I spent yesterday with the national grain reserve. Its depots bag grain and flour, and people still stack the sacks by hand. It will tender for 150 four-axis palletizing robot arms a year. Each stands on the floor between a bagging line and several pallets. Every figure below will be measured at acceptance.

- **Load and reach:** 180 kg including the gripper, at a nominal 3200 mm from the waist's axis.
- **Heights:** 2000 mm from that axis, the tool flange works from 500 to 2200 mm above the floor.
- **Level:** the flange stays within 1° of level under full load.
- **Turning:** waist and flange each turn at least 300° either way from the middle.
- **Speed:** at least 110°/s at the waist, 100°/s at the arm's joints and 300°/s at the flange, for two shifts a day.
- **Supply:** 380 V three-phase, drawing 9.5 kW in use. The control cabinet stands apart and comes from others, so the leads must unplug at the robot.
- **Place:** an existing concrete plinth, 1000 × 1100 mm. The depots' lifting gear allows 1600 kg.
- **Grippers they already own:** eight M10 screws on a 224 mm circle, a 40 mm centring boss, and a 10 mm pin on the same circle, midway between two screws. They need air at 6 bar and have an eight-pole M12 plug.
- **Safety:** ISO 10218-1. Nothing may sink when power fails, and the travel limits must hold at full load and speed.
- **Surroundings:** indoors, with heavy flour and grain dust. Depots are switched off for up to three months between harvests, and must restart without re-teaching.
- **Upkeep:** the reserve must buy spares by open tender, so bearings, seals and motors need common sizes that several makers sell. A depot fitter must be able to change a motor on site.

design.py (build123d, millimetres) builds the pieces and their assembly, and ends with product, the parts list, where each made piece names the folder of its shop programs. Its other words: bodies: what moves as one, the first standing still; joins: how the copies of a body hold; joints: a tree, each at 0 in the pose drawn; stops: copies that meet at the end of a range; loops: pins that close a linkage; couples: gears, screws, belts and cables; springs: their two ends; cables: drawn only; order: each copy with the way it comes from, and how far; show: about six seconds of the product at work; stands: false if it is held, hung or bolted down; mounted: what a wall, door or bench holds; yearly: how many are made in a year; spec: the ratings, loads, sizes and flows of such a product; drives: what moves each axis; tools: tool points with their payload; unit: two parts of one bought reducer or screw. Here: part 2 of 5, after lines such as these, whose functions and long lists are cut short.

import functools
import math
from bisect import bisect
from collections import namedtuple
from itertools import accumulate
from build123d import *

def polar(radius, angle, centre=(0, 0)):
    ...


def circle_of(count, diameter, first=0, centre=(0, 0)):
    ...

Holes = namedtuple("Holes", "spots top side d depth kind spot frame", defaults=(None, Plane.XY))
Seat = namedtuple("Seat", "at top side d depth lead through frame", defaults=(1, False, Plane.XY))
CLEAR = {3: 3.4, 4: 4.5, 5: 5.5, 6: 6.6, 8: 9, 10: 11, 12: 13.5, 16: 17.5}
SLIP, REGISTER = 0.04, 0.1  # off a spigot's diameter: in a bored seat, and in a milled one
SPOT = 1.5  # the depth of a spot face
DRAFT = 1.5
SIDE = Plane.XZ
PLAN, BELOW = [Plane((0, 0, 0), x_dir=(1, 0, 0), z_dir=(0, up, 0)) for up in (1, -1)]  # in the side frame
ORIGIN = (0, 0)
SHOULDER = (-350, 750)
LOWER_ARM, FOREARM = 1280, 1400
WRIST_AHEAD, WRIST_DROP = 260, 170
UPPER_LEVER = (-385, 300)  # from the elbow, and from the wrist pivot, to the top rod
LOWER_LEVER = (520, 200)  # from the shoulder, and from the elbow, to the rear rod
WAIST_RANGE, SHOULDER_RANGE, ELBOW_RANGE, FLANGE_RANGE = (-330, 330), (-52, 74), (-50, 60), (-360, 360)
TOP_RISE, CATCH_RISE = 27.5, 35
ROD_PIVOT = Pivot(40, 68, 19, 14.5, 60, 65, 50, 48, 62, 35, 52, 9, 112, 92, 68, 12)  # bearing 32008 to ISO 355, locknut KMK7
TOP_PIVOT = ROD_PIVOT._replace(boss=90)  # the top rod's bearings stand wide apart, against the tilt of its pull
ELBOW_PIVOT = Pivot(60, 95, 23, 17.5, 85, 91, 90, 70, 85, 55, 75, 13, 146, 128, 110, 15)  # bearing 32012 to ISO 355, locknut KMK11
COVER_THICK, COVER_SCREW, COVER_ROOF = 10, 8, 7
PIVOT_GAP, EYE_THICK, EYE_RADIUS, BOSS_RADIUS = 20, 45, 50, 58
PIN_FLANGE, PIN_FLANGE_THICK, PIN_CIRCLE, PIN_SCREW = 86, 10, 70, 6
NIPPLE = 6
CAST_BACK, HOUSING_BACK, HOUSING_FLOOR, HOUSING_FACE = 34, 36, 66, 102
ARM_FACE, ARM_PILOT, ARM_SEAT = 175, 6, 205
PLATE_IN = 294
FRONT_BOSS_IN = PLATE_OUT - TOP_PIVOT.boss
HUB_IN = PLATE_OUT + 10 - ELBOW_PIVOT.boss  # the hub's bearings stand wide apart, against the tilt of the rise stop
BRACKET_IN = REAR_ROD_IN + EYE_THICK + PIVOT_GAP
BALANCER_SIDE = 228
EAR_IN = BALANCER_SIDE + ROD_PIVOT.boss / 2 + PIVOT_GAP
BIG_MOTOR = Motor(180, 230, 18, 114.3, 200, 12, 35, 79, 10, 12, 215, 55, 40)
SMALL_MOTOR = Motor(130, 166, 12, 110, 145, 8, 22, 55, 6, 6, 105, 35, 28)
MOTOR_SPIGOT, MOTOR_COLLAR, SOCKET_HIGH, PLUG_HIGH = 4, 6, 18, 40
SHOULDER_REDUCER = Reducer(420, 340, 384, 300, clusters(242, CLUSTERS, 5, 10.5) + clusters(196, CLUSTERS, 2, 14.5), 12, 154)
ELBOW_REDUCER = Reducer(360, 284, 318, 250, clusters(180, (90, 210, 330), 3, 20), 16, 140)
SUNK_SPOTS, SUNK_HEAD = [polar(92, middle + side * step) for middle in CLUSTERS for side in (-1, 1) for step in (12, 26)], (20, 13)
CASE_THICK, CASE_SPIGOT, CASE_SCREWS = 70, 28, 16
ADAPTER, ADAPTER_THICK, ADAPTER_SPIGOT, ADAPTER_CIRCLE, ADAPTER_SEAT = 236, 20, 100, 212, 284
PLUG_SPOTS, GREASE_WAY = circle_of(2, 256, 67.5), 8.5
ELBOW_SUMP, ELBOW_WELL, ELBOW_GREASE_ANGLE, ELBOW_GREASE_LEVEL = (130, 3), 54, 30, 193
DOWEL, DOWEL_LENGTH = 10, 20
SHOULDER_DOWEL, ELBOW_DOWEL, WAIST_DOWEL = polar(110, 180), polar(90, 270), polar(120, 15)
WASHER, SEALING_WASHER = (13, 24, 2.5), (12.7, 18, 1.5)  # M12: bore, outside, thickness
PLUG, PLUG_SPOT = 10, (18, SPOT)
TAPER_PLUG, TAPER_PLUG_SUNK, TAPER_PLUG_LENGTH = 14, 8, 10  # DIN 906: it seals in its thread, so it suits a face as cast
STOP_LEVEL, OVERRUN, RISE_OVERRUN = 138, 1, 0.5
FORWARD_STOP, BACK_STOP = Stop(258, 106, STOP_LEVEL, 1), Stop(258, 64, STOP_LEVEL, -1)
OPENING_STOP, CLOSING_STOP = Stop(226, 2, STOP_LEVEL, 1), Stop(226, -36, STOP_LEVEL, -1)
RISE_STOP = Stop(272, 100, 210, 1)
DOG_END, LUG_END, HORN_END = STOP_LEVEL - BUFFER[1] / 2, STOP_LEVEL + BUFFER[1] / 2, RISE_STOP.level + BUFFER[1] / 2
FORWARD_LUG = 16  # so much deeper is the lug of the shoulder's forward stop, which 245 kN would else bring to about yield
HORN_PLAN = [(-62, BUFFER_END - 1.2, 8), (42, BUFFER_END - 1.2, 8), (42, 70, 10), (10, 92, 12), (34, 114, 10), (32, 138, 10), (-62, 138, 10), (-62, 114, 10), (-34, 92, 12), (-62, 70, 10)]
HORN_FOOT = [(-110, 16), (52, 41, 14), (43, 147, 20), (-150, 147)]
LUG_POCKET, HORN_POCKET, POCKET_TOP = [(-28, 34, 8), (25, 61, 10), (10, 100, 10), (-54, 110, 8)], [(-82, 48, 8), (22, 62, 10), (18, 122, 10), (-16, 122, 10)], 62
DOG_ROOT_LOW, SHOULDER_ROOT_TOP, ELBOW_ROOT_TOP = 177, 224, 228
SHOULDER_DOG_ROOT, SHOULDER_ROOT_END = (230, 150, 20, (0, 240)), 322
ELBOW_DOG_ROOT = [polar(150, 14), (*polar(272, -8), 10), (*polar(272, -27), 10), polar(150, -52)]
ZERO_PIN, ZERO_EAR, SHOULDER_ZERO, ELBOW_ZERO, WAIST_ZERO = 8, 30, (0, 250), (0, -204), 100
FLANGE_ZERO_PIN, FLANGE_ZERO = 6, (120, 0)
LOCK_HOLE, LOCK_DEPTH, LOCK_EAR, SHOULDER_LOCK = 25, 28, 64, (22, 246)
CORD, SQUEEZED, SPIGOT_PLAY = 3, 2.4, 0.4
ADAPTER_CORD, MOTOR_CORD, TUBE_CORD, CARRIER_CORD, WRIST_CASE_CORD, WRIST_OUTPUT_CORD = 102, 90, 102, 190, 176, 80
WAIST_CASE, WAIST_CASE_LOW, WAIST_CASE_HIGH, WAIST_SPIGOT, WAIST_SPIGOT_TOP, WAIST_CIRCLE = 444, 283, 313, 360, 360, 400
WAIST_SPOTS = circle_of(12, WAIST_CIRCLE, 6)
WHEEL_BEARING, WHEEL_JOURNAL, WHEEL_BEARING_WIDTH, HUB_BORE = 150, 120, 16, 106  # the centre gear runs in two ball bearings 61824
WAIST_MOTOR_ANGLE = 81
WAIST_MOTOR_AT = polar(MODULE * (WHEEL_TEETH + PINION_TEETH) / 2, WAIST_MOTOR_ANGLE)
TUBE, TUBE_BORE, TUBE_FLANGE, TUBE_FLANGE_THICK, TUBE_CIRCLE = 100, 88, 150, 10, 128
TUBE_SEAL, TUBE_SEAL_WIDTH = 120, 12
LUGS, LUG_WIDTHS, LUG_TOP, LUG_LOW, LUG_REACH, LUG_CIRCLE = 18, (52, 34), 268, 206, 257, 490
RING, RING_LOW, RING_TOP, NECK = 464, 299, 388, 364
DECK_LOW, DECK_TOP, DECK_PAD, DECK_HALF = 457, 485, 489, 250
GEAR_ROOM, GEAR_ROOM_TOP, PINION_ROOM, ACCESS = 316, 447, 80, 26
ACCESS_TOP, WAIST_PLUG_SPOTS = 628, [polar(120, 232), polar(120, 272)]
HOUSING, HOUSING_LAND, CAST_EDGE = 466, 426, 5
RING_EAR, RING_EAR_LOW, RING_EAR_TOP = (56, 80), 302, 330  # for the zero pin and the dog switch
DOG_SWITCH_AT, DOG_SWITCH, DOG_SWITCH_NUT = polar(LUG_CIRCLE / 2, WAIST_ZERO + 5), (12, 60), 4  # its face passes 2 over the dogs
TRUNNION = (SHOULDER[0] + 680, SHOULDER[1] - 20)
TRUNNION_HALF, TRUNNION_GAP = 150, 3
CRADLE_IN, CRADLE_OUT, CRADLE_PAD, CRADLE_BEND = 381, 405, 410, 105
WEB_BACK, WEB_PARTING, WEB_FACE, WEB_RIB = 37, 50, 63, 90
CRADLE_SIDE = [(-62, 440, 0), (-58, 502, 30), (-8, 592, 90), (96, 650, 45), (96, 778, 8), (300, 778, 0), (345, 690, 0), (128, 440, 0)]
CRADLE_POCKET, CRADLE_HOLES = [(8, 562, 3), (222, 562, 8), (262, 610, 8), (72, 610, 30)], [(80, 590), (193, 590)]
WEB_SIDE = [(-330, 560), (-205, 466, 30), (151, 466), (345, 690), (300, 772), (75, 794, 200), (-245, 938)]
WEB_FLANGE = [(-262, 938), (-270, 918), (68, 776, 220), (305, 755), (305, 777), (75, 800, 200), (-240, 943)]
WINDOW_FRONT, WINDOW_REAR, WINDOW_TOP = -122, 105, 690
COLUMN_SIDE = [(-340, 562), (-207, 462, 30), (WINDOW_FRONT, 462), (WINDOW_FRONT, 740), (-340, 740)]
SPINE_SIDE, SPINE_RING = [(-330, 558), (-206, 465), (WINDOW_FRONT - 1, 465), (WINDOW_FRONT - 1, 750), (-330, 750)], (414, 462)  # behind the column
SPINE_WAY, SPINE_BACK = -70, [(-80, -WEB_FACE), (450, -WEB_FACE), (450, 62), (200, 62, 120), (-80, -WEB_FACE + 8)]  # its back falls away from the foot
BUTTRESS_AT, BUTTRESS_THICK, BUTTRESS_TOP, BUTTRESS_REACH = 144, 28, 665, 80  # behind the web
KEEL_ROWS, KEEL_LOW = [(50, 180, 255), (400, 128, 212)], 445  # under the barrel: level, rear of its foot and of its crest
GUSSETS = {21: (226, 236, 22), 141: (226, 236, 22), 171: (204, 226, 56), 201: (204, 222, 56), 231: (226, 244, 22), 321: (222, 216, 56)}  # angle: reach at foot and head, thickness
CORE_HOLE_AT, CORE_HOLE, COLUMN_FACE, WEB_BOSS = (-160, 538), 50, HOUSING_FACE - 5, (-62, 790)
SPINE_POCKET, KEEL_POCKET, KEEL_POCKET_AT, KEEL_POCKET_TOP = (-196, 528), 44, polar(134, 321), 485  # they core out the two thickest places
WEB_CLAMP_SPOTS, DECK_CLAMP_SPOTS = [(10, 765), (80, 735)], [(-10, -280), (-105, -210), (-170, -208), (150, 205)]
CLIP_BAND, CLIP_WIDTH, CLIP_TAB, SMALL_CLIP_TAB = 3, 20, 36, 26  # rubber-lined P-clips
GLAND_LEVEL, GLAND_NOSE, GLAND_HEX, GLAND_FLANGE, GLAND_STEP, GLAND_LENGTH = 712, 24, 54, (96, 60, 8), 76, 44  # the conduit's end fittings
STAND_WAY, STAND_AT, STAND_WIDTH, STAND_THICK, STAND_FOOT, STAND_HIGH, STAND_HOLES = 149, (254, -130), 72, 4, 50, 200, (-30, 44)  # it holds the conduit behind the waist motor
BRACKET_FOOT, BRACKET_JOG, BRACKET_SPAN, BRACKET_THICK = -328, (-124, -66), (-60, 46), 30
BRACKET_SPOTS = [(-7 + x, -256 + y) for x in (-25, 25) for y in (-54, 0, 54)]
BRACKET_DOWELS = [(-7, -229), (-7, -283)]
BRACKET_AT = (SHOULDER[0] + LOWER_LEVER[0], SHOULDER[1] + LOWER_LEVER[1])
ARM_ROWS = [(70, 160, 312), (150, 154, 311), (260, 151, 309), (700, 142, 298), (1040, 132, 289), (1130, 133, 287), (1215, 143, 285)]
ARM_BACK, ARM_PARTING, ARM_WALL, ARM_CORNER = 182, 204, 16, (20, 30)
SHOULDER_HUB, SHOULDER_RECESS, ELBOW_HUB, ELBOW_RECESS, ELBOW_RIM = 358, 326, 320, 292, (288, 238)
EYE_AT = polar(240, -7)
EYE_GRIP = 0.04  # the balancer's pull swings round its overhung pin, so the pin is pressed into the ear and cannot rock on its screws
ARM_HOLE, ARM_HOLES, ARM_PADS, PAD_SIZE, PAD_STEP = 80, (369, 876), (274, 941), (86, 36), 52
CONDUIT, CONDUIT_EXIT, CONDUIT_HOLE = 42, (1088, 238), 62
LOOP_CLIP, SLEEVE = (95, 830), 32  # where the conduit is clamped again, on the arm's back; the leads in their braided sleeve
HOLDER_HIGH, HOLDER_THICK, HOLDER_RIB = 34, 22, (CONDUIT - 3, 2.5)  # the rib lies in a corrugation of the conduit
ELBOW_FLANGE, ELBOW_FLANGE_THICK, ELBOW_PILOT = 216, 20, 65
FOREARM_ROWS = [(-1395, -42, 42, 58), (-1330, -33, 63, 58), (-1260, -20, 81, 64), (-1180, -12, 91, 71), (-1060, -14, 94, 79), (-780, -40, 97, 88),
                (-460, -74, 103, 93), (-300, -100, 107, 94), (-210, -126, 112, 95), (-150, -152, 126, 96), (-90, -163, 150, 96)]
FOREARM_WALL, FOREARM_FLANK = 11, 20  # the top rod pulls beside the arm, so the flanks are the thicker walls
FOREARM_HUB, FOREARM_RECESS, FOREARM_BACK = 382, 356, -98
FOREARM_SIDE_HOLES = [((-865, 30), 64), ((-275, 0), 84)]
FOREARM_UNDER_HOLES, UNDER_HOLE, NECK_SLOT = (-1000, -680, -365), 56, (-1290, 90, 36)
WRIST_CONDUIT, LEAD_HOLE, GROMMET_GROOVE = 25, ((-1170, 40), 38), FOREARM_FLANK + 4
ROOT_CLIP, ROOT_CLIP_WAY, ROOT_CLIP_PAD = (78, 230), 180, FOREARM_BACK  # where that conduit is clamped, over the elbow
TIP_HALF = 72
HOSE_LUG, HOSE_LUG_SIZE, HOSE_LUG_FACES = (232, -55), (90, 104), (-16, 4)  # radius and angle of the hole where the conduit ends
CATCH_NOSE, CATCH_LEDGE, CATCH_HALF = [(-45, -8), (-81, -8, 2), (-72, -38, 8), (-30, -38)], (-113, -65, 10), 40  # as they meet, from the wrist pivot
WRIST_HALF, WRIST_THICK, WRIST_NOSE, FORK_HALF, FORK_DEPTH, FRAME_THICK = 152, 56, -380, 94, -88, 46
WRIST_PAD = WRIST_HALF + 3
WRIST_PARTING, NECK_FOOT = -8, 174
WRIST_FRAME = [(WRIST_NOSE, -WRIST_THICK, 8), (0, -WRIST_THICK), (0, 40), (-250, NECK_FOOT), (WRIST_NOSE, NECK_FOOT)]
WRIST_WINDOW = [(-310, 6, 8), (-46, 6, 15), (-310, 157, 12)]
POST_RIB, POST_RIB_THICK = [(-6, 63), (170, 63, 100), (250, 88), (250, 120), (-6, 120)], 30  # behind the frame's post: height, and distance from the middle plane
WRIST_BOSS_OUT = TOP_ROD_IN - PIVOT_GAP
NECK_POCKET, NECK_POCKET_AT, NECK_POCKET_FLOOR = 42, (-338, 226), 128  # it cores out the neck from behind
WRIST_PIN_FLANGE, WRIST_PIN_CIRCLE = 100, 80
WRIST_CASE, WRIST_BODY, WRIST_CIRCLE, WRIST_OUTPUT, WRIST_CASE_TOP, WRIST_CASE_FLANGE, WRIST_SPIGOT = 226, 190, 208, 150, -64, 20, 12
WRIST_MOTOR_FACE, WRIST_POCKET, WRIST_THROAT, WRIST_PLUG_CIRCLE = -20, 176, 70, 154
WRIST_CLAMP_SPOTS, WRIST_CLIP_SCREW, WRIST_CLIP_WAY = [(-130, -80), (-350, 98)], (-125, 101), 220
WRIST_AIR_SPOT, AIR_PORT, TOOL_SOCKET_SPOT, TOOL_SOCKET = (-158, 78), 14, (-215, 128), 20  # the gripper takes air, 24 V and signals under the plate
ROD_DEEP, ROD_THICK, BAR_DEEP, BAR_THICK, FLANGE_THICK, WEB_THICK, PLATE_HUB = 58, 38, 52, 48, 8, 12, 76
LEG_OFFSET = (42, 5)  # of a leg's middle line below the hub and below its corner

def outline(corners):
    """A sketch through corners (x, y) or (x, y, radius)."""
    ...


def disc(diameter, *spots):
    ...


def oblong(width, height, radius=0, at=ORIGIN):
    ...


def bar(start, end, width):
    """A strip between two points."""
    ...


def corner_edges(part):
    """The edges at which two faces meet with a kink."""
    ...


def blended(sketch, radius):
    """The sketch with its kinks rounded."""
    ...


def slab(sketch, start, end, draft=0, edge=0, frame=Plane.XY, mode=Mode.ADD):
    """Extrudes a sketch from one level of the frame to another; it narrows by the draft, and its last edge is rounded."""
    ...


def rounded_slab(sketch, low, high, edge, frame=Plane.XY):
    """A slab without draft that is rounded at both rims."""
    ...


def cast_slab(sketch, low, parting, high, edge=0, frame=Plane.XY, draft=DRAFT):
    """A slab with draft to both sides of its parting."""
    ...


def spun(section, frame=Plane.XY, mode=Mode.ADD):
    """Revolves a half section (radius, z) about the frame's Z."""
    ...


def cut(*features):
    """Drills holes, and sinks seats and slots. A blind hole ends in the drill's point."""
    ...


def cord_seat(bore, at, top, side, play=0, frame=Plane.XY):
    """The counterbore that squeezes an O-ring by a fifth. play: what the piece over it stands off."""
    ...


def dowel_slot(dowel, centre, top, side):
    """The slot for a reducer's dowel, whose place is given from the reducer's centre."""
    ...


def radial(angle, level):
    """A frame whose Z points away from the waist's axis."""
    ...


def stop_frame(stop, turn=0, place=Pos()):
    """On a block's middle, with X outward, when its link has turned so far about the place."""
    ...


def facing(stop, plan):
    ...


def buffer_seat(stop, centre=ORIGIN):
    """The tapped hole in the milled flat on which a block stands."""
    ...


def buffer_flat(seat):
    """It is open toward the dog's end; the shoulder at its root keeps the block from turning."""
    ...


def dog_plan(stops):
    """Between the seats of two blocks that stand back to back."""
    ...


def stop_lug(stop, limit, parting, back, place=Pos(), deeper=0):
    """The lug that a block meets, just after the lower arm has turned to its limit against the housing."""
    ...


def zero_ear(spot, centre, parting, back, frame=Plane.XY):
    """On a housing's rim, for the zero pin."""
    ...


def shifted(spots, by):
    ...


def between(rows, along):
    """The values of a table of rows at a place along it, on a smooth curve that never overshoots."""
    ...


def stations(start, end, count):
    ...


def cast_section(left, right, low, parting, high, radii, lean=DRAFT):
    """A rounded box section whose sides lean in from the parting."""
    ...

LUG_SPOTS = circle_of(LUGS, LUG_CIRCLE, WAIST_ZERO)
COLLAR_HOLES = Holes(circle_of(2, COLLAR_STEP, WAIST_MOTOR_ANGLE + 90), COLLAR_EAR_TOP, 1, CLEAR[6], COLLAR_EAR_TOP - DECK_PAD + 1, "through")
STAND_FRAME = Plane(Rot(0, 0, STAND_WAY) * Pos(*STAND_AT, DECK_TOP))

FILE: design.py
STAND_FOOT_HOLES = Holes([(STAND_HOLES[0], side * STAND_HOLES[1] / 2) for side in (-1, 1)], STAND_THICK, 1, CLEAR[8], STAND_THICK, "through")
STAND_HEAD_HOLES = Holes([(side * PAD_STEP / 2, STAND_HIGH - HOLDER_THICK / 2) for side in (-1, 1)], -STAND_THICK, -1, CLEAR[8], STAND_THICK, "through", frame=Plane.YZ)


def make_conduit_stand():
    section = [(-STAND_FOOT, 0), (0, 0, 2 * STAND_THICK), (0, STAND_HIGH), (-STAND_THICK, STAND_HIGH), (-STAND_THICK, STAND_THICK, STAND_THICK), (-STAND_FOOT, STAND_THICK)]
    with BuildPart() as stand:
        slab(outline(section), -STAND_WIDTH / 2, STAND_WIDTH / 2, frame=SIDE)
        fillet(stand.edges().filter_by(Axis.X).group_by(Axis.Z)[-1] + stand.edges().filter_by(Axis.Z).group_by(Axis.X)[0], STAND_THICK)
        cut(STAND_FOOT_HOLES, STAND_HEAD_HOLES)
    return stand.part


# ======== Turntable

def housing_cuts(reducer, centre, frame):
    """What a joint's housing has for its reducer, motor adapter and grease."""
    wall, back = HOUSING_FLOOR - HOUSING_BACK, HOUSING_BACK - CAST_BACK
    return {
        "reducer seat": Seat(centre, HOUSING_FACE, 1, reducer.spigot, CASE_SPIGOT + 2, frame=frame),
        "adapter seat": Seat(centre, CAST_BACK, -1, ADAPTER_SEAT, back, 0, frame=frame),
        "adapter cord": cord_seat(ADAPTER_CORD, centre, HOUSING_BACK, -1, frame=frame),
        "adapter bore": Seat(centre, HOUSING_BACK + SQUEEZED, -1, ADAPTER_SPIGOT, wall - SQUEEZED, frame=frame),
        "case screws": Holes(circle_of(CASE_SCREWS, reducer.circle, 180 / CASE_SCREWS, centre), HOUSING_BACK, -1, CLEAR[12], HOUSING_FACE - HOUSING_BACK, "through", (WASHER[1] + 1, back), frame),
        "adapter screws": Holes(circle_of(4, ADAPTER_CIRCLE, 0, centre), HOUSING_BACK, -1, 10, 18, "tap", frame=frame),
        "grease holes": Holes(shifted(PLUG_SPOTS, centre), HOUSING_BACK, -1, 10, wall, "tap through", frame=frame),
    }


NEAR_TRUNNION = BALANCER_SIDE + TRUNNION_HALF + TRUNNION_GAP + EYE_THICK
FAR_TRUNNION = 2 * BALANCER_SIDE - NEAR_TRUNNION
CLIP_PAD = SHOULDER[1] - HOUSING / 2 - 4
TURNTABLE_CUTS = {
    **housing_cuts(SHOULDER_REDUCER, SHOULDER, SIDE),
    "skirt": Seat(ORIGIN, RING_LOW, -1, WAIST_CASE + 4, WAIST_CASE_HIGH - RING_LOW),
    "waist seat": Seat(ORIGIN, WAIST_CASE_HIGH, -1, WAIST_SPIGOT, WAIST_SPIGOT_TOP + 3 - WAIST_CASE_HIGH),
    "driver holes": Holes(WAIST_SPOTS, ACCESS_TOP, 1, ACCESS, ACCESS_TOP - KEEL_LOW + 1, "through"),
    "ring screws": Holes(WAIST_SPOTS, RING_TOP - 2, 1, CLEAR[16], RING_TOP - 2 - WAIST_CASE_HIGH, "through", (ACCESS, 4)),
    "waist zero hole": Holes(LUG_SPOTS[:1], RING_EAR_LOW, -1, ZERO_PIN, RING_EAR_TOP - RING_EAR_LOW, "ream through"),
    "dog switch": Holes([DOG_SWITCH_AT], RING_EAR_LOW, -1, DOG_SWITCH[0] + 0.5, RING_EAR_TOP - RING_EAR_LOW, "through"),
    "collar screws": COLLAR_HOLES._replace(top=DECK_PAD - 1, d=6, depth=12, kind="tap"),
    "stand screws": STAND_FOOT_HOLES._replace(top=0, d=8, depth=DECK_TOP - DECK_LOW, kind="tap through", frame=STAND_FRAME),
    "shoulder zero hole": Holes(shifted([SHOULDER_ZERO], SHOULDER), HOUSING_FACE - 4, 1, ZERO_PIN, HOUSING_FACE - 4 - WEB_BACK, "ream through", frame=SIDE),
    "shoulder lock": Holes(shifted([SHOULDER_LOCK], SHOULDER), HOUSING_FACE - 4, 1, LOCK_HOLE, HOUSING_FACE - 4 - WEB_BACK, "through", frame=SIDE),
    "bearing seat": Seat(ORIGIN, GEAR_ROOM_TOP, -1, WHEEL_BEARING, WHEEL_BEARING_WIDTH),
    "bearing relief": Seat(ORIGIN, GEAR_ROOM_TOP + WHEEL_BEARING_WIDTH, -1, WHEEL_BEARING - 8, 2, 0),
    "seal seat": Seat(ORIGIN, GEAR_ROOM_TOP + WHEEL_BEARING_WIDTH + 2, -1, TUBE_SEAL, TUBE_SEAL_WIDTH),
    "motor seat": Seat(WAIST_MOTOR_AT, DECK_PAD, 1, BIG_MOTOR.spigot, MOTOR_SPIGOT + SPIGOT_PLAY),
    "motor cord": cord_seat(MOTOR_CORD, WAIST_MOTOR_AT, DECK_PAD - MOTOR_SPIGOT - SPIGOT_PLAY, 1, SPIGOT_PLAY),
    "motor screws": Holes(circle_of(4, BIG_MOTOR.circle, WAIST_MOTOR_ANGLE + 45, WAIST_MOTOR_AT), DECK_PAD, 1, 12, 20, "tap"),
    "waist grease holes": Holes(WAIST_PLUG_SPOTS, DECK_TOP, 1, TAPER_PLUG, DECK_TOP - GEAR_ROOM_TOP, "tap through"),  # fill and vent; the drain is in the base
    "deck clamping holes": Holes(DECK_CLAMP_SPOTS, DECK_TOP, 1, 9, DECK_TOP - KEEL_LOW, "through"),
    "near trunnion": Seat(TRUNNION, NEAR_TRUNNION, 1, ROD_PIVOT.shank, EYE_THICK, frame=SIDE),
    "far trunnion": Seat(TRUNNION, FAR_TRUNNION, -1, ROD_PIVOT.shank, EYE_THICK, frame=SIDE),
    "near trunnion screws": Holes(circle_of(6, PIN_CIRCLE, 0, TRUNNION), NEAR_TRUNNION, 1, PIN_SCREW, 15, "tap", frame=SIDE),
    "far trunnion screws": Holes(circle_of(6, PIN_CIRCLE, 0, TRUNNION), FAR_TRUNNION, -1, PIN_SCREW, 15, "tap", frame=SIDE),
    "bracket screws": Holes(shifted(BRACKET_SPOTS, BRACKET_AT), CRADLE_PAD, 1, 16, CRADLE_PAD - CRADLE_IN, "tap through", frame=SIDE),
    "bracket dowels": Holes(shifted(BRACKET_DOWELS, BRACKET_AT), CRADLE_PAD, 1, DOWEL, 11, "ream", frame=SIDE),
    "boss hole": Holes([WEB_BOSS], WEB_RIB, 1, 10, WEB_RIB - WEB_BACK, "tap through", frame=SIDE),
    "web clamping holes": Holes(WEB_CLAMP_SPOTS, WEB_FACE, 1, 9, WEB_FACE - WEB_BACK, "through", frame=SIDE),
    "gland screws": Holes([(side * PAD_STEP / 2, GLAND_LEVEL) for side in (-1, 1)], WEB_FACE, 1, CLEAR[8], WEB_FACE - WEB_BACK, "through", frame=SIDE),
    "clip screw": Holes([(SHOULDER[0] + CLIP_TAB / 2, -HOUSING_FLOOR)], CLIP_PAD, -1, 8, 16, "tap"),
}
BRACKET_PAD = (BRACKET_SPAN[1] - BRACKET_SPAN[0] + 4, 160, 8, (BRACKET_AT[0] + sum(BRACKET_SPAN) / 2, BRACKET_AT[1] - 254))
MOTOR_LAND = BIG_MOTOR.square + 2
MOTOR_PAD = [(*polar(side * across, WAIST_MOTOR_ANGLE + 90, polar(along, WAIST_MOTOR_ANGLE)), radius)
             for side in (-1, 1) for along, across, radius in ((-68, 68, 60), (55, 94, 40), (245, 94, 20))[::-side]]


def cradle(stock):
    """The side of the deck that bends up round the balancer, to the rod bracket and the near trunnion."""
    trough = [(-WEB_FACE, DECK_LOW), (-CRADLE_OUT, DECK_LOW, CRADLE_BEND), (-CRADLE_OUT, 800), (-CRADLE_IN, 800), (-CRADLE_IN, DECK_TOP, CRADLE_BEND - 26), (-WEB_FACE, DECK_TOP)]
    boss = [(0, CRADLE_IN), (60, CRADLE_IN, 3), (60, CRADLE_OUT + 1, 4), (EYE_RADIUS, CRADLE_OUT + 7, 8), (EYE_RADIUS, NEAR_TRUNNION + stock), (0, NEAR_TRUNNION + stock)]
    with BuildPart() as side:
        slab(outline(trough), -100, 400, frame=Plane.YZ)
        slab(outline(CRADLE_SIDE), 0, 450, frame=SIDE, mode=Mode.INTERSECT)
        fillet([e for e in corner_edges(side.part) if e.center().Y < -WEB_FACE - 1], 3)
        slab(outline(CRADLE_POCKET), CRADLE_OUT + 1, CRADLE_OUT - 9, edge=2, frame=SIDE, mode=Mode.SUBTRACT)
        slab(disc(32, *CRADLE_HOLES), CRADLE_OUT, CRADLE_OUT - 18, edge=2, frame=SIDE, mode=Mode.SUBTRACT)
        slab(outline([(230, 628, 6), (268, 628, 6), (300, 668, 6), (300, 768, 6), (230, 768, 6)]), CRADLE_OUT + 1, CRADLE_OUT - 8, edge=2, frame=SIDE, mode=Mode.SUBTRACT)
        slab(oblong(*BRACKET_PAD), CRADLE_IN + 2, CRADLE_PAD + stock, frame=SIDE)
        spun(outline(boss), SIDE.shift_origin((TRUNNION[0], 0, TRUNNION[1])))
    return side.part


def keel_top(x):
    """It follows the barrel, as that tilts with the arm leant back."""
    return DECK_LOW + 8 + (x + 40) / 3


def keel():
    """The beam under the barrel that carries the near trunnion's twist."""
    with BuildPart() as beam:
        loft([SIDE.offset(level) * outline([(-40, KEEL_LOW), (foot, KEEL_LOW), (crest, keel_top(crest)), (-40, keel_top(-40))]) for level, foot, crest in KEEL_ROWS], ruled=True)
        fillet([e for e in beam.edges() if e.bounding_box().size.Y > 100], 8)
        slab(outline([(-50, KEEL_LOW - 1), (-235, KEEL_LOW - 1), (-345, DECK_LOW + 14), (10 - CRADLE_OUT, 540), (10 - CRADLE_OUT, 600), (-50, 600)]), -100, 400, frame=Plane.YZ, mode=Mode.INTERSECT)
    return beam.part


def spine():
    """The back of the column, which carries the waist's torque and the arm's side load into the deck."""
    with BuildPart() as back:
        slab(blended(outline(SPINE_SIDE) + disc(SPINE_RING[1], SHOULDER), 40) - disc(SPINE_RING[0], SHOULDER), WEB_PARTING, -70, 1, frame=SIDE)
        slab(outline(SPINE_BACK), -300, 300, frame=Plane(Pos(SHOULDER[0], 0, SHOULDER[1]) * Rot(0, -SPINE_WAY, 0)), mode=Mode.INTERSECT)
    return back.part


def buttress():
    """Behind the web."""
    with BuildPart() as rib:
        slab(outline([(-WEB_PARTING, DECK_LOW + 9), (BUTTRESS_REACH, DECK_LOW + 9), (BUTTRESS_REACH, DECK_TOP + 8, 12), (-WEB_BACK + 12, BUTTRESS_TOP - 40, 60), (-WEB_PARTING, BUTTRESS_TOP)]), 0, 300, frame=Plane.YZ)
        slab(oblong(BUTTRESS_THICK, 500, at=(BUTTRESS_AT, DECK_TOP)), WEB_PARTING, -100, 1, frame=SIDE, mode=Mode.INTERSECT)
    return rib.part


def cheek(stock):
    """The shoulder's housing on its column, and the web that ties it to the far trunnion. It is drawn to both sides of the web's middle."""
    window = outline([(WINDOW_FRONT - 4, DECK_LOW), (WINDOW_REAR, DECK_LOW), (WINDOW_REAR, WINDOW_TOP, 50), (WINDOW_FRONT - 4, WINDOW_TOP, 30)])
    with BuildPart() as side:
        for sketch, back, face in ((outline(WEB_SIDE) - window, WEB_BACK, WEB_FACE), (outline(WEB_FLANGE), WEB_BACK - 2, WEB_FACE + 5),
                                   (outline(COLUMN_SIDE), WEB_BACK - 1, COLUMN_FACE), (disc(HOUSING, SHOULDER), CAST_BACK, HOUSING_FACE - 3)):
            cast_slab(sketch, back, WEB_PARTING, face, CAST_EDGE, SIDE)
        slab(disc(HOUSING_LAND, SHOULDER), HOUSING_FACE - 4, HOUSING_FACE + stock, 5, frame=SIDE)
        slab(oblong(2 * CLIP_TAB, 30, 4, (SHOULDER[0], CLIP_PAD + 13)), WEB_PARTING, HOUSING_FLOOR + 16, DRAFT, frame=SIDE)
        if not stock:
            slab(oblong(2 * CLIP_TAB + 2, 10, at=(SHOULDER[0], CLIP_PAD - 5)), WEB_PARTING - 1, HOUSING_FACE, frame=SIDE, mode=Mode.SUBTRACT)
        add([stop_lug(stop, limit, WEB_PARTING, WEB_BACK + 3, SIDE.location * Pos(*SHOULDER), deeper)
             for stop, limit, deeper in zip((BACK_STOP, FORWARD_STOP), SHOULDER_RANGE, (0, FORWARD_LUG))])
        zero_ear(SHOULDER_ZERO, SHOULDER, WEB_PARTING, WEB_BACK, SIDE)
        cast_slab(disc(LOCK_EAR, *shifted([SHOULDER_LOCK], SHOULDER)), WEB_BACK, WEB_PARTING, HOUSING_FACE - 4, frame=SIDE, draft=1)
        add(spine())
        add(buttress())
        slab(disc(44, WEB_BOSS), WEB_FACE, WEB_RIB, DRAFT, 3, SIDE)
        for end, edge in ((FAR_TRUNNION - stock, 0), (FAR_TRUNNION + EYE_THICK, CAST_EDGE)):
            slab(disc(2 * EYE_RADIUS + 12, TRUNNION), WEB_PARTING, end, DRAFT, edge, SIDE)
        cast_bore(CORE_HOLE + 7, CORE_HOLE_AT, -70, WEB_PARTING, COLUMN_FACE, SIDE)
        slab(disc(CORE_HOLE + 6, SPINE_POCKET), -70, WEB_PARTING - 1, 2, 8, SIDE, Mode.SUBTRACT)
    return side.part


def gusset(angle, foot, head, thick):
    rows = ((RING_TOP - 8, foot, thick + 3), (DECK_LOW + 6, head, thick))
    return loft([Plane.XY.rotated((0, 0, angle)).offset(level) * outline([(165, -width / 2), (reach, -width / 2, 4), (reach, width / 2, 4), (165, width / 2)]) for level, reach, width in rows], ruled=True, mode=Mode.PRIVATE)

def waist_room(stock=0):
    """For the waist reducer, the gears and the cable tube; one core, which is drawn downward."""
    with BuildPart() as room:
        slab(disc(WAIST_CASE - 4), RING_LOW - stock, WAIST_CASE_HIGH - 4, 2)
        slab(disc(WAIST_SPIGOT - 6), RING_LOW, WAIST_SPIGOT_TOP + 5, 1)
        slab(disc(GEAR_ROOM + 2), WAIST_SPIGOT_TOP, GEAR_ROOM_TOP, 1, 6)
        slab(disc(TUBE + 12), GEAR_ROOM_TOP - 1, DECK_PAD + stock, 2)
        slab(disc(KEEL_POCKET, KEEL_POCKET_AT), GEAR_ROOM_TOP - 8, KEEL_POCKET_TOP, 3, 8)
        slab(disc(PINION_ROOM + 4, WAIST_MOTOR_AT), WAIST_SPIGOT_TOP + 2, DECK_PAD + stock, 1)
    return room.part


def turntable_body(stock=0):
    deck = [(-215, -DECK_HALF + 20, 50), (-20, -DECK_HALF), (120, -DECK_HALF), (120, 6 - WEB_FACE, 8), (244, 6 - WEB_FACE, 60), (250, 120, 110), (130, 270, 60), (-135, 270, 90), (-245, 90, 120), (-222, -WEB_BACK, 200)]
    ring = [(0, RING_LOW - stock), (RING / 2, RING_LOW - stock), (RING / 2 + 0.5, RING_EAR_TOP), (RING / 2 - 0.5, RING_TOP, 4), (NECK / 2 + 1, RING_TOP, 3), (NECK / 2 - 0.5, DECK_LOW + 8, CAST_EDGE), (0, DECK_LOW + 8)]
    with BuildPart() as table:
        spun(outline(ring))
        slab(oblong(*RING_EAR, 8, (LUG_CIRCLE / 2 - 8, 0)), RING_EAR_TOP, RING_EAR_LOW, DRAFT, frame=Plane.XY.rotated((0, 0, WAIST_ZERO)))
        slab(disc(PINION_ROOM + 24, WAIST_MOTOR_AT), RING_TOP - 2, DECK_LOW + 2, 1)
        cast_slab(outline(deck), DECK_LOW, (DECK_LOW + DECK_TOP) / 2, DECK_TOP, CAST_EDGE)
        slab(outline(MOTOR_PAD), DECK_TOP - 2, DECK_PAD - 1, edge=2)
        slab(outline(circle_of(4, MOTOR_LAND * math.sqrt(2), WAIST_MOTOR_ANGLE + 45, WAIST_MOTOR_AT)) & disc(BIG_MOTOR.corner + 4, WAIST_MOTOR_AT), DECK_TOP, DECK_PAD + stock)
        add([gusset(angle, *sizes) for angle, sizes in GUSSETS.items()])
        add(cheek(stock))
        add(cradle(stock))
        add(keel())
        slab(disc(SHOULDER_REDUCER.spigot - 7, SHOULDER), HOUSING_FACE + stock, HOUSING_FLOOR, 2, 3, SIDE, Mode.SUBTRACT)
        cast_bore(ADAPTER_SPIGOT, SHOULDER, CAST_BACK, WEB_PARTING, HOUSING_FLOOR, SIDE)
        add(waist_room(stock), mode=Mode.SUBTRACT)
    return table.part


def make_turntable():
    with BuildPart() as table:
        add(turntable_body())
        cut(*TURNTABLE_CUTS.values())
    return table.part


# ======== Rod bracket

def boss_cuts(pivot, centre, low, first=30, name="boss"):
    """The bearing bore of a pivot's boss and the tapped holes for its covers. In a long boss only the tap drills go through."""
    screws = Holes(circle_of(6, pivot.circle, first, centre), low + pivot.boss, 1, COVER_SCREW, pivot.boss, "tap through")
    bore = {f"{name} bore": Seat(centre, low + pivot.boss, 1, pivot.outside, pivot.boss, 1, True)}
    if pivot is ROD_PIVOT:
        return {**bore, f"{name} screws": screws}
    return {**bore, f"{name} screws": screws._replace(d=6.8, kind="through"),
            f"{name} outer threads": screws._replace(depth=20, kind="tap"), f"{name} inner threads": screws._replace(top=low, side=-1, depth=20, kind="tap")}


def cast_bore(diameter, centre, low, parting, high, frame=Plane.XY):
    """A hole that the pattern draws from both sides, with stock for boring. Its two cones meet without a step."""
    wider = 2 * math.tan(math.radians(2)) * (2 * parting - low - high)
    for end, mouth in ((low, diameter - 7 + wider), (high, diameter - 7)):
        slab(disc(mouth, centre), end, parting, 2, frame=frame, mode=Mode.SUBTRACT)


BRACKET_PARTING = BRACKET_IN + 6
BRACKET_CUTS = {
    **boss_cuts(ROD_PIVOT, ORIGIN, BRACKET_IN),
    "foot screws": Holes(BRACKET_SPOTS, CRADLE_PAD + BRACKET_THICK - SPOT, 1, CLEAR[16], BRACKET_THICK - SPOT, "through", (26, SPOT)),
    "dowels": Holes(BRACKET_DOWELS, CRADLE_PAD, -1, DOWEL, 11, "ream"),
}


def bracket_body(stock=0):
    low, high, out = CRADLE_PAD, CRADLE_PAD + BRACKET_THICK, BRACKET_IN + ROD_PIVOT.boss
    left, right = BRACKET_SPAN
    front = outline([(left, BRACKET_FOOT, 8), (right, BRACKET_FOOT, 8), (right, BRACKET_JOG[0], 200), (BOSS_RADIUS, BRACKET_JOG[1], 200), (BOSS_RADIUS, BOSS_RADIUS, BOSS_RADIUS - 1), (left, BOSS_RADIUS, BOSS_RADIUS - 1)])
    side = outline([(-400, low + 3), (BRACKET_JOG[0], low + 3, 30), (BRACKET_JOG[1], BRACKET_IN + 3, 30), (100, BRACKET_IN + 3), (100, out - 3), (BRACKET_JOG[1], out - 3, 20), (BRACKET_JOG[0], high, 30), (-400, high)])
    with BuildPart() as bracket:
        cast_slab(front, low - 5, BRACKET_PARTING, out + 5)
        slab(side, -100, 100, frame=Plane.YZ, mode=Mode.INTERSECT)
        fillet(corner_edges(bracket.part), 2.5)
        slab(oblong(right - left - 6, 150, 6, ((left + right) / 2, BRACKET_FOOT + 78)), low + 4, low - stock, DRAFT)
        slab(disc(ROD_PIVOT.cover), BRACKET_IN + 4, BRACKET_IN - stock)
        slab(disc(ROD_PIVOT.cover), out - 4, out + stock)
        cast_bore(ROD_PIVOT.outside, ORIGIN, BRACKET_IN - stock, BRACKET_PARTING, out + stock)
    return bracket.part


def make_rod_bracket():
    with BuildPart() as bracket:
        add(bracket_body())
        cut(*BRACKET_CUTS.values())
    return bracket.part


# ======== Lower arm, from the shoulder axis

ARM_TIP = (0, LOWER_ARM)
ARM_FLOOR, EAR_OUT = ARM_SEAT + 2, EAR_IN + EYE_THICK


def arm_face(along):
    return between(ARM_ROWS, along)[1]


def pad_levels(along):
    """The outer and the inner face of a conduit holder's pad."""
    return round(arm_face(along)) + 4, round(arm_face(along)) - ARM_WALL - 3


def pad_spots(along):
    return [(side * PAD_STEP / 2, along) for side in (-1, 1)]


BUFFER_SEATS = {"back buffer": buffer_seat(BACK_STOP), "forward buffer": buffer_seat(FORWARD_STOP), "closing buffer": buffer_seat(CLOSING_STOP, ARM_TIP), "opening buffer": buffer_seat(OPENING_STOP, ARM_TIP)}
ELBOW_GREASE_FRAME = Plane(Pos(*ARM_TIP) * radial(ELBOW_GREASE_ANGLE, ELBOW_GREASE_LEVEL).location)
LOWER_ARM_CUTS = {
    **BUFFER_SEATS,
    "shoulder zero hole": Holes([SHOULDER_ZERO], DOG_END, -1, ZERO_PIN, 16, "ream"),
    "shoulder lock": Holes([SHOULDER_LOCK], DOG_END, -1, LOCK_HOLE, LOCK_DEPTH, "blind"),
    "elbow zero hole": Holes(shifted([ELBOW_ZERO], ARM_TIP), ARM_BACK, -1, ZERO_PIN, ARM_WALL, "ream through"),
    "shoulder pilot": Seat(ORIGIN, ARM_FACE, -1, SHOULDER_REDUCER.output, ARM_PILOT),
    "elbow pilot": Seat(ARM_TIP, ARM_FACE, -1, ELBOW_REDUCER.output, ARM_PILOT),
    "shaft seat": Seat(ARM_TIP, ARM_FLOOR, 1, ELBOW_FLANGE + 4, ARM_FLOOR - ARM_SEAT, 0),
    "shaft bore": Seat(ARM_TIP, ARM_SEAT, 1, ELBOW_PILOT, 10),
    "shoulder screws": Holes(SHOULDER_REDUCER.output_spots, ARM_SEAT, 1, CLEAR[12], ARM_SEAT - ARM_FACE, "through", (20, ARM_FLOOR - ARM_SEAT)),
    "elbow screws": Holes(shifted(ELBOW_REDUCER.output_spots, ARM_TIP), ARM_SEAT, 1, CLEAR[16], ARM_SEAT - ARM_FACE, "through"),
    "sunk screws": Holes(shifted(SUNK_SPOTS, ARM_TIP), ARM_SEAT - SUNK_HEAD[1], 1, CLEAR[12], ARM_SEAT - SUNK_HEAD[1] - ARM_FACE, "through", SUNK_HEAD),
    "sump": Seat(ARM_TIP, ARM_FACE + ARM_PILOT, -1, *ELBOW_SUMP, 0),
    "grease well": Holes([polar(ELBOW_WELL, ELBOW_GREASE_ANGLE, ARM_TIP)], ARM_FACE + ARM_PILOT, -1, 10, ELBOW_GREASE_LEVEL - ARM_FACE - ARM_PILOT + 2, "blind"),
    "grease way": Holes([ORIGIN], ELBOW_HUB / 2, 1, GREASE_WAY, ELBOW_HUB / 2 - ELBOW_WELL, "blind", frame=ELBOW_GREASE_FRAME),
    "elbow grease plug": Holes([ORIGIN], ELBOW_HUB / 2, 1, TAPER_PLUG, 22, "tap", frame=ELBOW_GREASE_FRAME),
    "shoulder dowel slot": dowel_slot(SHOULDER_DOWEL, ORIGIN, ARM_FACE + ARM_PILOT, -1),
    "elbow dowel slot": dowel_slot(ELBOW_DOWEL, ARM_TIP, ARM_FACE + ARM_PILOT, -1),
    "grease hole": Holes([ORIGIN], ARM_FLOOR - SPOT, 1, PLUG, ARM_FLOOR - SPOT - ARM_FACE - ARM_PILOT, "tap through", PLUG_SPOT),
    "eye bore": Seat(EYE_AT, EAR_OUT, 1, ROD_PIVOT.shank - SLIP - EYE_GRIP, EYE_THICK),
    "eye screws": Holes(circle_of(6, PIN_CIRCLE, 0, EYE_AT), EAR_OUT, 1, PIN_SCREW, 15, "tap"),
    **{f"holder screws {k + 1}": Holes(pad_spots(along), pad_levels(along)[0], 1, CLEAR[8], pad_levels(along)[0] - pad_levels(along)[1], "through") for k, along in enumerate(ARM_PADS)},
    "dog clamping hole": Holes(pad_spots(ARM_PADS[0])[1:], DOG_END, -1, CLEAR[8], SHOULDER_ROOT_TOP - DOG_END, "through"),
    "back clamping holes": Holes(pad_spots(ARM_PADS[1]), ARM_BACK, -1, CLEAR[8], ARM_WALL, "through"),
    "clip screw": Holes(shifted([LOOP_CLIP], (0, -CLIP_TAB)), ARM_BACK, -1, 8, ARM_WALL, "tap through"),
}


def arm_tube(start, end, wall=0):
    sections = []
    for along in stations(start, end, 18):
        half, face = between(ARM_ROWS, along)
        sections.append(BELOW.offset(-along) * cast_section(wall - half, half - wall, ARM_BACK + wall, ARM_PARTING + wall / 2 + 2 * bool(wall), face - wall, [r - wall * 0.75 for r in ARM_CORNER]))
    return loft(sections, mode=Mode.PRIVATE)


@functools.cache
def lower_arm_solid(stock=0):
    hub, rim = SHOULDER_HUB / 2, EAR_OUT - 3
    ear = outline([(*polar(hub - 12, 36), 0), (*polar(hub + 4, 12), 60), (*polar(78, 38, EYE_AT), EYE_RADIUS + 1), (*polar(78, -52, EYE_AT), EYE_RADIUS + 1), (*polar(hub + 4, -26), 60), (*polar(hub - 12, -50), 0), ORIGIN])
    scoop = outline([(LOWER_ARM - 45, ELBOW_RIM[0] + 12), (LOWER_ARM + 15, ELBOW_RIM[1], 40), (LOWER_ARM + 200, ELBOW_RIM[1] - 8), (LOWER_ARM + 200, ELBOW_RIM[0] + 12)])
    with BuildPart() as arm:
        add(arm_tube(ARM_ROWS[0][0], ARM_ROWS[-1][0]))
        for centre, diameter, top, reducer in ((ORIGIN, SHOULDER_HUB, rim, SHOULDER_REDUCER), (ARM_TIP, ELBOW_HUB, ELBOW_RIM[0], ELBOW_REDUCER)):
            slab(disc(diameter, centre), ARM_PARTING, top, 1, 4)
            slab(disc(diameter, centre), ARM_PARTING, ARM_FACE - stock, 1)
            if stock:
                slab(disc(reducer.output - 7, centre), ARM_FACE - stock, ARM_FACE + ARM_PILOT - stock, 2, mode=Mode.SUBTRACT)
        slab(ear, EAR_IN, rim - 1, DRAFT, 3)
        slab(disc(PIN_FLANGE + 6, EYE_AT), rim - 2, EAR_OUT + stock)
        slab(oblong(*SHOULDER_DOG_ROOT), ARM_BACK + 1, DOG_ROOT_LOW, 20)
        slab(dog_plan((BACK_STOP, FORWARD_STOP)), DOG_ROOT_LOW + 4, DOG_END, 1, 3)
        cast_slab(outline(ELBOW_DOG_ROOT), DOG_ROOT_LOW, ARM_PARTING, ELBOW_ROOT_TOP, 3, Plane(Pos(*ARM_TIP)))
        slab(dog_plan((CLOSING_STOP, OPENING_STOP)), DOG_ROOT_LOW + 4, DOG_END, 1, 3, Plane(Pos(*ARM_TIP)))
        slab(scoop, -200, 200, frame=Plane.YZ, mode=Mode.SUBTRACT)
        # ribbed recess at the shoulder
        slab(disc(SHOULDER_RECESS), rim + 1, ARM_FLOOR, 2.5, 8, mode=Mode.SUBTRACT)
        spokes = [bar(polar(45, a), polar(SHOULDER_RECESS / 2 + 4, a), 17) for a in range(0, 360, 60)]
        slab(blended((disc(112) + spokes) & disc(SHOULDER_RECESS + 4), 3), ARM_FLOOR - 1, ARM_FLOOR + 38, 3, 2)
        slab(disc(84), ARM_FLOOR + 39, ARM_FLOOR, 4, 6, mode=Mode.SUBTRACT)
        # ribbed recess at the elbow
        slab(disc(ELBOW_RECESS, ARM_TIP), ELBOW_RIM[0] + 1, ARM_FLOOR, 2.5, 6, mode=Mode.SUBTRACT)
        for a in range(0, 360, 60):
            slab(bar(polar(ELBOW_FLANGE / 2 + 6, a, ARM_TIP), polar(ELBOW_RECESS / 2 + 4, a, ARM_TIP), 16), ARM_FLOOR - 1, ELBOW_RIM[1] - 10, 3, 2)
        for along in ARM_PADS:
            slab(oblong(*PAD_SIZE, PAD_SIZE[1] / 2 - 0.5, (0, along)), arm_face(along) - 3, pad_levels(along)[0], 5, 1.5)
    return arm.part


@functools.cache
def lower_arm_room():
    with BuildPart() as room:
        add(arm_tube(SHOULDER_HUB / 2 + 4, LOWER_ARM - ELBOW_HUB / 2 - 2, ARM_WALL - 1))
        slab(oblong(2 * SHOULDER_HUB, 2 * SHOULDER_ROOT_END), ARM_BACK, SHOULDER_ROOT_TOP, 10, 6, mode=Mode.SUBTRACT)
        for along in ARM_PADS:
            slab(oblong(*PAD_SIZE, 8, (0, along)), arm_face(along), pad_levels(along)[1], 5, mode=Mode.SUBTRACT)
        slab(oblong(130, 64, 22, (0, 268)), -SHOULDER_RECESS / 2 + 25, -SHOULDER_HUB / 2 - 20, frame=BELOW)
        slab(disc(ARM_HOLE, *[(0, along) for along in ARM_HOLES]), ARM_BACK - 2, EAR_OUT)
        slab(disc(CONDUIT_HOLE, CONDUIT_EXIT), 100, 140, frame=Plane.YZ)
    return room.part


def make_lower_arm():
    with BuildPart() as arm:
        add(lower_arm_solid())
        add(lower_arm_room(), mode=Mode.SUBTRACT)
        for seat in BUFFER_SEATS.values():
            buffer_flat(seat)
        cut(*LOWER_ARM_CUTS.values())
    return arm.part


# ======== Forearm, from the elbow axis

FOREARM_TIP = (-FOREARM, 0)
ROOT_CLIP_SCREW, HOSE_FRAME = polar(SMALL_CLIP_TAB, ROOT_CLIP_WAY + 90, ROOT_CLIP), Plane(Rot(0, 0, HOSE_LUG[1]) * Pos(X=HOSE_LUG[0]))
GLAND_SPOTS, HORN_FRAME = [(0, side * GLAND_STEP / 2) for side in (-1, 1)], stop_frame(RISE_STOP, TOP_RISE + RISE_OVERRUN)
ELBOW_LUGS = list(zip((CLOSING_STOP, OPENING_STOP), ELBOW_RANGE))
FOOT_POCKETS = [*[stop_frame(stop, limit + stop.way * OVERRUN) * facing(stop, LUG_POCKET) for stop, limit in ELBOW_LUGS], HORN_FRAME * outline(HORN_POCKET)]
FOREARM_CUTS = {
    **housing_cuts(ELBOW_REDUCER, ORIGIN, Plane.XY),
    "tip bore": Seat(FOREARM_TIP, TIP_HALF, 1, ROD_PIVOT.outside, 2 * TIP_HALF, 1, True),
    "near tip screws": Holes(circle_of(6, ROD_PIVOT.circle, 30, FOREARM_TIP), TIP_HALF, 1, COVER_SCREW, 18, "tap"),
    "far tip screws": Holes(circle_of(6, ROD_PIVOT.circle, 30, FOREARM_TIP), -TIP_HALF, -1, COVER_SCREW, 18, "tap"),
    "tip nipple": Holes([FOREARM_TIP], BOSS_RADIUS + 1, 1, NIPPLE, BOSS_RADIUS + 2 - ROD_PIVOT.outside / 2, "tap through", frame=BELOW),
    "zero hole": Holes([ELBOW_ZERO], HOUSING_FACE - 4, 1, ZERO_PIN, 30, "ream"),
    "zero way": Holes([ELBOW_ZERO], -8, -1, ZERO_PIN + 1, HOUSING_FACE - 28, "blind"),
    "clip screw": Holes([ROOT_CLIP_SCREW], ROOT_CLIP_PAD, -1, 8, 15, "tap"),
    "gland screws": Holes(GLAND_SPOTS, HOSE_LUG_FACES[0], -1, 8, HOSE_LUG_FACES[1] - HOSE_LUG_FACES[0], "tap through", frame=HOSE_FRAME),
    "lead way": Seat(ORIGIN, HOSE_LUG_FACES[1], 1, CONDUIT + 4, HOSE_LUG_FACES[1] - HOSE_LUG_FACES[0], frame=HOSE_FRAME),
}


def forearm_tube(start, end, wall=0, flank=0):
    sections = []
    for along in stations(start, end, 24):
        low, high, half = between(FOREARM_ROWS, along)
        corner = min(0.36 * (high - low), 44) - wall * 0.8
        sections.append(Plane.YZ.offset(along) * cast_section(low + wall, high - wall, flank - half, 0, half - flank, (corner, corner), 2))
    return loft(sections, mode=Mode.PRIVATE)


def horn(stock):
    """It reaches past the lower arm's hub, and meets the block on the elbow plate."""
    with BuildPart() as post:
        cast_slab(outline(HORN_FOOT), -8, 0, HOUSING_FACE - 4, frame=HORN_FRAME)
        slab(outline(HORN_PLAN), HOUSING_FACE - 5, HORN_END + stock, 1, frame=HORN_FRAME)
        fillet(post.edges(Select.NEW), 6)
    return post.part


@functools.cache
def forearm_solid(stock=0):
    with BuildPart() as hub:
        slab(disc(FOREARM_HUB), 0, HOUSING_FACE, 1)
        slab(disc(ELBOW_REDUCER.case + 2), HOUSING_FACE - 1, HOUSING_FACE + stock)
        slab(disc(FOREARM_HUB), 0, FOREARM_BACK, 1, 4)
    with BuildPart() as tip:
        cast_slab(disc(2 * BOSS_RADIUS + 2, FOREARM_TIP), -TIP_HALF - stock, 0, TIP_HALF + stock, draft=1)
    with BuildPart() as arm:
        add(forearm_tube(FOREARM_ROWS[0][0], FOREARM_ROWS[-1][0]))
        for end, blend in ((hub, 6), (tip, 12)):
            add(end.part)
            fillet(arm.edges(Select.NEW), blend)
        cast_slab(oblong(*HOSE_LUG_SIZE, 14, (-12, 0)), HOSE_LUG_FACES[0], 0, HOSE_LUG_FACES[1], 2, HOSE_FRAME)
        cast_slab(outline(CATCH_NOSE), -CATCH_HALF, 0, CATCH_HALF, frame=Plane(Pos(*FOREARM_TIP) * Rot(0, 0, CATCH_RISE)), draft=1)
        add([stop_lug(stop, limit, 0, -8) for stop, limit in ELBOW_LUGS])
        add(horn(stock))
        zero_ear(ELBOW_ZERO, ORIGIN, 0, -8)
        slab(blended(bar(polar(12, ROOT_CLIP_WAY - 90, ROOT_CLIP), polar(44, ROOT_CLIP_WAY + 90, ROOT_CLIP_SCREW), CLIP_WIDTH + 6), 5), 0, ROOT_CLIP_PAD, 1)
        slab(disc(ELBOW_REDUCER.spigot - 7), HOUSING_FACE + stock, HOUSING_FLOOR, 2, 3, mode=Mode.SUBTRACT)
        cast_bore(ROD_PIVOT.outside, FOREARM_TIP, -TIP_HALF - stock, 0, TIP_HALF + stock)
    return arm.part


@functools.cache
def forearm_room():
    with BuildPart() as room:
        add(forearm_tube(NECK_SLOT[0] - 35, -FOREARM_HUB / 2 - 4, FOREARM_WALL, FOREARM_FLANK))
        slab(disc(FOREARM_RECESS), FOREARM_BACK - 1, CAST_BACK, 1.5, 2)
        slab(disc(ADAPTER_SPIGOT - 8), 0, HOUSING_FLOOR + 1)
        slab(oblong(110, 84, 25, (0, -20)), -FOREARM_HUB / 2 - 20, -FOREARM_RECESS / 2 + 30, frame=Plane.YZ)
        for centre, diameter in FOREARM_SIDE_HOLES:
            slab(disc(diameter, centre), -100, 100)
        slab(disc(LEAD_HOLE[1], LEAD_HOLE[0]), -90, 0)
        for pocket in FOOT_POCKETS:
            slab(pocket, -8, POCKET_TOP, 1, 5)
        for along in FOREARM_UNDER_HOLES:
            low = between(FOREARM_ROWS, along)[0]
            slab(disc(UNDER_HOLE, (along, 0)), -low - 30, -low + 12, frame=BELOW)
        slab(oblong(*NECK_SLOT[1:], NECK_SLOT[2] / 2 - 1, (NECK_SLOT[0] + 16, 0)), -15, 45, frame=BELOW)
    return room.part


def make_forearm():
    with BuildPart() as arm:
        add(forearm_solid())
        add(forearm_room(), mode=Mode.SUBTRACT)
        cut(*FOREARM_CUTS.values())
    return arm.part


# ======== Wrist bracket, from its pivot

FLANGE_AXIS = (-WRIST_AHEAD, 0)
WRIST_BOSS_IN = WRIST_BOSS_OUT - TOP_PIVOT.boss
WRIST_CUTS = {
    **boss_cuts(TOP_PIVOT, UPPER_LEVER, WRIST_BOSS_IN),
    "near pin bore": Seat(ORIGIN, WRIST_PAD, 1, ROD_PIVOT.shank, WRIST_PAD - FORK_HALF),
    "far pin bore": Seat(ORIGIN, -WRIST_PAD, -1, ROD_PIVOT.shank, WRIST_PAD - FORK_HALF),
    "near pin screws": Holes(circle_of(6, WRIST_PIN_CIRCLE), WRIST_PAD, 1, COVER_SCREW, 20, "tap"),
    "far pin screws": Holes(circle_of(6, WRIST_PIN_CIRCLE), -WRIST_PAD, -1, COVER_SCREW, 20, "tap"),
    "lug clamping holes": Holes(circle_of(2, WRIST_PIN_CIRCLE), WRIST_PAD, 1, 6.8, 2 * WRIST_PAD, "through"),  # two tap drills go on through both lugs
    "reducer seat": Seat(FLANGE_AXIS, WRIST_CASE_TOP, -1, WRIST_BODY, WRIST_SPIGOT + SPIGOT_PLAY, frame=PLAN),
    "reducer cord": cord_seat(WRIST_CASE_CORD, FLANGE_AXIS, WRIST_CASE_TOP + WRIST_SPIGOT + SPIGOT_PLAY, -1, SPIGOT_PLAY, PLAN),
    "case screws": Holes(circle_of(12, WRIST_CIRCLE, 15, FLANGE_AXIS), WRIST_CASE_TOP, -1, 8, 27, "tap", frame=PLAN),
    "motor pocket": Seat(FLANGE_AXIS, 0, 1, WRIST_POCKET, -WRIST_MOTOR_FACE, 0, frame=PLAN),
    "motor seat": Seat(FLANGE_AXIS, WRIST_MOTOR_FACE, 1, SMALL_MOTOR.spigot, MOTOR_SPIGOT + SPIGOT_PLAY, frame=PLAN),
    "motor cord": cord_seat(MOTOR_CORD, FLANGE_AXIS, WRIST_MOTOR_FACE - MOTOR_SPIGOT - SPIGOT_PLAY, 1, SPIGOT_PLAY, PLAN),
    "grease holes": Holes(circle_of(2, WRIST_PLUG_CIRCLE, 0, FLANGE_AXIS), WRIST_MOTOR_FACE, 1, 10, WRIST_MOTOR_FACE - WRIST_CASE_TOP - WRIST_SPIGOT - SQUEEZED, "tap through", frame=PLAN),
    "motor screws": Holes(circle_of(4, SMALL_MOTOR.circle, 45, FLANGE_AXIS), WRIST_MOTOR_FACE, 1, 8, 16, "tap", frame=PLAN),
    "plate clamping holes": Holes(WRIST_CLAMP_SPOTS, 0, 1, 9, WRIST_THICK, "through", frame=PLAN),
    "air port": Holes([WRIST_AIR_SPOT], -SPOT, 1, AIR_PORT, WRIST_THICK - SPOT, "tap through", (24, SPOT), PLAN),
    "socket way": Holes([TOOL_SOCKET_SPOT], 0, 1, 13, WRIST_THICK, "through", frame=PLAN),
    "socket thread": Holes([TOOL_SOCKET_SPOT], SPOT - WRIST_THICK, -1, TOOL_SOCKET, 12, "tap", (30, SPOT), PLAN),
    "clip screw": Holes([WRIST_CLIP_SCREW], 0, 1, 8, 16, "tap", frame=PLAN),
    "zero hole": Holes(shifted([FLANGE_ZERO], FLANGE_AXIS), 0, 1, FLANGE_ZERO_PIN, WRIST_THICK, "ream through", frame=PLAN),
}

def wrist_body(stock=0):
    inner, buried = WRIST_HALF - FRAME_THICK, WRIST_HALF - 12
    plan = outline([(WRIST_NOSE + 1, -buried), (0, -buried), (0, -FORK_HALF - 2), (FORK_DEPTH, -FORK_HALF - 2, 25), (FORK_DEPTH, FORK_HALF + 2, 25), (0, FORK_HALF + 2), (0, WRIST_HALF), (WRIST_NOSE + 1, WRIST_HALF, 90)])
    neck = [PLAN.offset(height) * oblong(right - left, out - back, radius, ((left + right) / 2, -(back + out) / 2)) for height, left, right, back, out, radius in (
        (NECK_FOOT, WRIST_NOSE, -250, inner, WRIST_HALF, CAST_EDGE), (200, -386, -284, inner - 5, WRIST_HALF + 1, 8), (235, -408, -312, inner - 15, WRIST_HALF + 7, 10), (285, -435, -335, WRIST_BOSS_IN + 5, WRIST_BOSS_OUT - 5, 10))]
    with BuildPart() as frame:
        slab(outline(WRIST_FRAME) - outline(WRIST_WINDOW), inner, WRIST_HALF)
        fillet([e for e in corner_edges(frame.part) if e.bounding_box().size.Z < 1 and e.center().Y < NECK_FOOT - 1], CAST_EDGE)
    with BuildPart() as wrist:
        cast_slab(plan, -WRIST_THICK, WRIST_PARTING, 0, CAST_EDGE, PLAN, 1)
        add(frame.part)
        rounded_slab(outline(POST_RIB), WRIST_NOSE + 3, WRIST_NOSE + 3 + POST_RIB_THICK, CAST_EDGE, Plane.YZ)
        for side in (-1, 1):
            rounded_slab(disc(2 * BOSS_RADIUS), *sorted((side * FORK_HALF, side * (WRIST_HALF + 2))), 3)
            slab(disc(WRIST_PIN_FLANGE + 4), side * WRIST_HALF, side * (WRIST_PAD + stock))
        loft(neck)
        slab(oblong(CATCH_LEDGE[1] - CATCH_LEDGE[0], 2 * CATCH_HALF, 6, (sum(CATCH_LEDGE[:2]) / 2, 0)), WRIST_PARTING, CATCH_LEDGE[2], DRAFT, 2, PLAN)
        slab(disc(2 * BOSS_RADIUS + 3, UPPER_LEVER), WRIST_BOSS_IN - stock, WRIST_BOSS_OUT + stock, 1)
        slab(disc(WRIST_CASE + 6, FLANGE_AXIS), -WRIST_THICK + 6, WRIST_CASE_TOP - stock, 3, frame=PLAN)
        slab(disc(NECK_POCKET, NECK_POCKET_AT), POST_RIB[0][1], NECK_POCKET_FLOOR, 2, 8, mode=Mode.SUBTRACT)
        # cast openings for the reducer, the motor and the rod's bearings
        slab(disc(WRIST_BODY - 7, FLANGE_AXIS), WRIST_CASE_TOP - stock, WRIST_CASE_TOP + WRIST_SPIGOT - 1, 2, frame=PLAN, mode=Mode.SUBTRACT)
        slab(disc(WRIST_THROAT, FLANGE_AXIS), -WRIST_THICK, 0, 2, frame=PLAN, mode=Mode.SUBTRACT)
        slab(disc(ROD_PIVOT.outside - 7, UPPER_LEVER), WRIST_BOSS_OUT + stock, WRIST_BOSS_IN - stock, 1, mode=Mode.SUBTRACT)
    return wrist.part


def make_wrist_bracket():
    with BuildPart() as wrist:
        add(wrist_body())
        cut(*WRIST_CUTS.values())
    return wrist.part


# ======== Elbow plate and levelling rods

PLATE_PARTING = PLATE_IN + ROD_PIVOT.boss / 2
PLATE_SLOPE = math.degrees(math.atan2(LOWER_LEVER[1] - UPPER_LEVER[1], LOWER_LEVER[0] - UPPER_LEVER[0]))
PLATE_CUTS = {**boss_cuts(ELBOW_PIVOT, ORIGIN, HUB_IN, name="hub"), **boss_cuts(TOP_PIVOT, UPPER_LEVER, FRONT_BOSS_IN, name="front"), **boss_cuts(ROD_PIVOT, LOWER_LEVER, PLATE_IN, name="rear"),
              "rise buffer": buffer_seat(RISE_STOP)}


def plate_bars(width):
    """The top bar, the two legs and the strut."""
    legs = []
    for corner, down in ((UPPER_LEVER, 90), (LOWER_LEVER, -90)):
        across = math.degrees(math.atan2(corner[1], corner[0])) + down
        legs.append(bar(polar(LEG_OFFSET[0], across), polar(LEG_OFFSET[1], across, corner), width))
    height = UPPER_LEVER[1] * math.cos(math.radians(PLATE_SLOPE)) - UPPER_LEVER[0] * math.sin(math.radians(PLATE_SLOPE))
    return bar(UPPER_LEVER, LOWER_LEVER, width) + legs + bar(ORIGIN, polar(height, 90 + PLATE_SLOPE), width)


def i_section(frame, channels, middle, thick, web=(-WEB_THICK / 2, WEB_THICK / 2)):
    """Bars with channels in the back and in the face."""
    for side, pockets, floor in zip((-1, 1), channels, web):
        slab(frame, middle, middle + side * thick / 2, 2, 2)
        slab(pockets, middle + side * (thick / 2 + 0.5), middle + floor, 4, 3, mode=Mode.SUBTRACT)


PLATE_BOSSES = {"hub": (ELBOW_PIVOT, ORIGIN, PLATE_HUB, HUB_IN), "front": (TOP_PIVOT, UPPER_LEVER, BOSS_RADIUS, FRONT_BOSS_IN), "rear": (ROD_PIVOT, LOWER_LEVER, BOSS_RADIUS, PLATE_IN)}
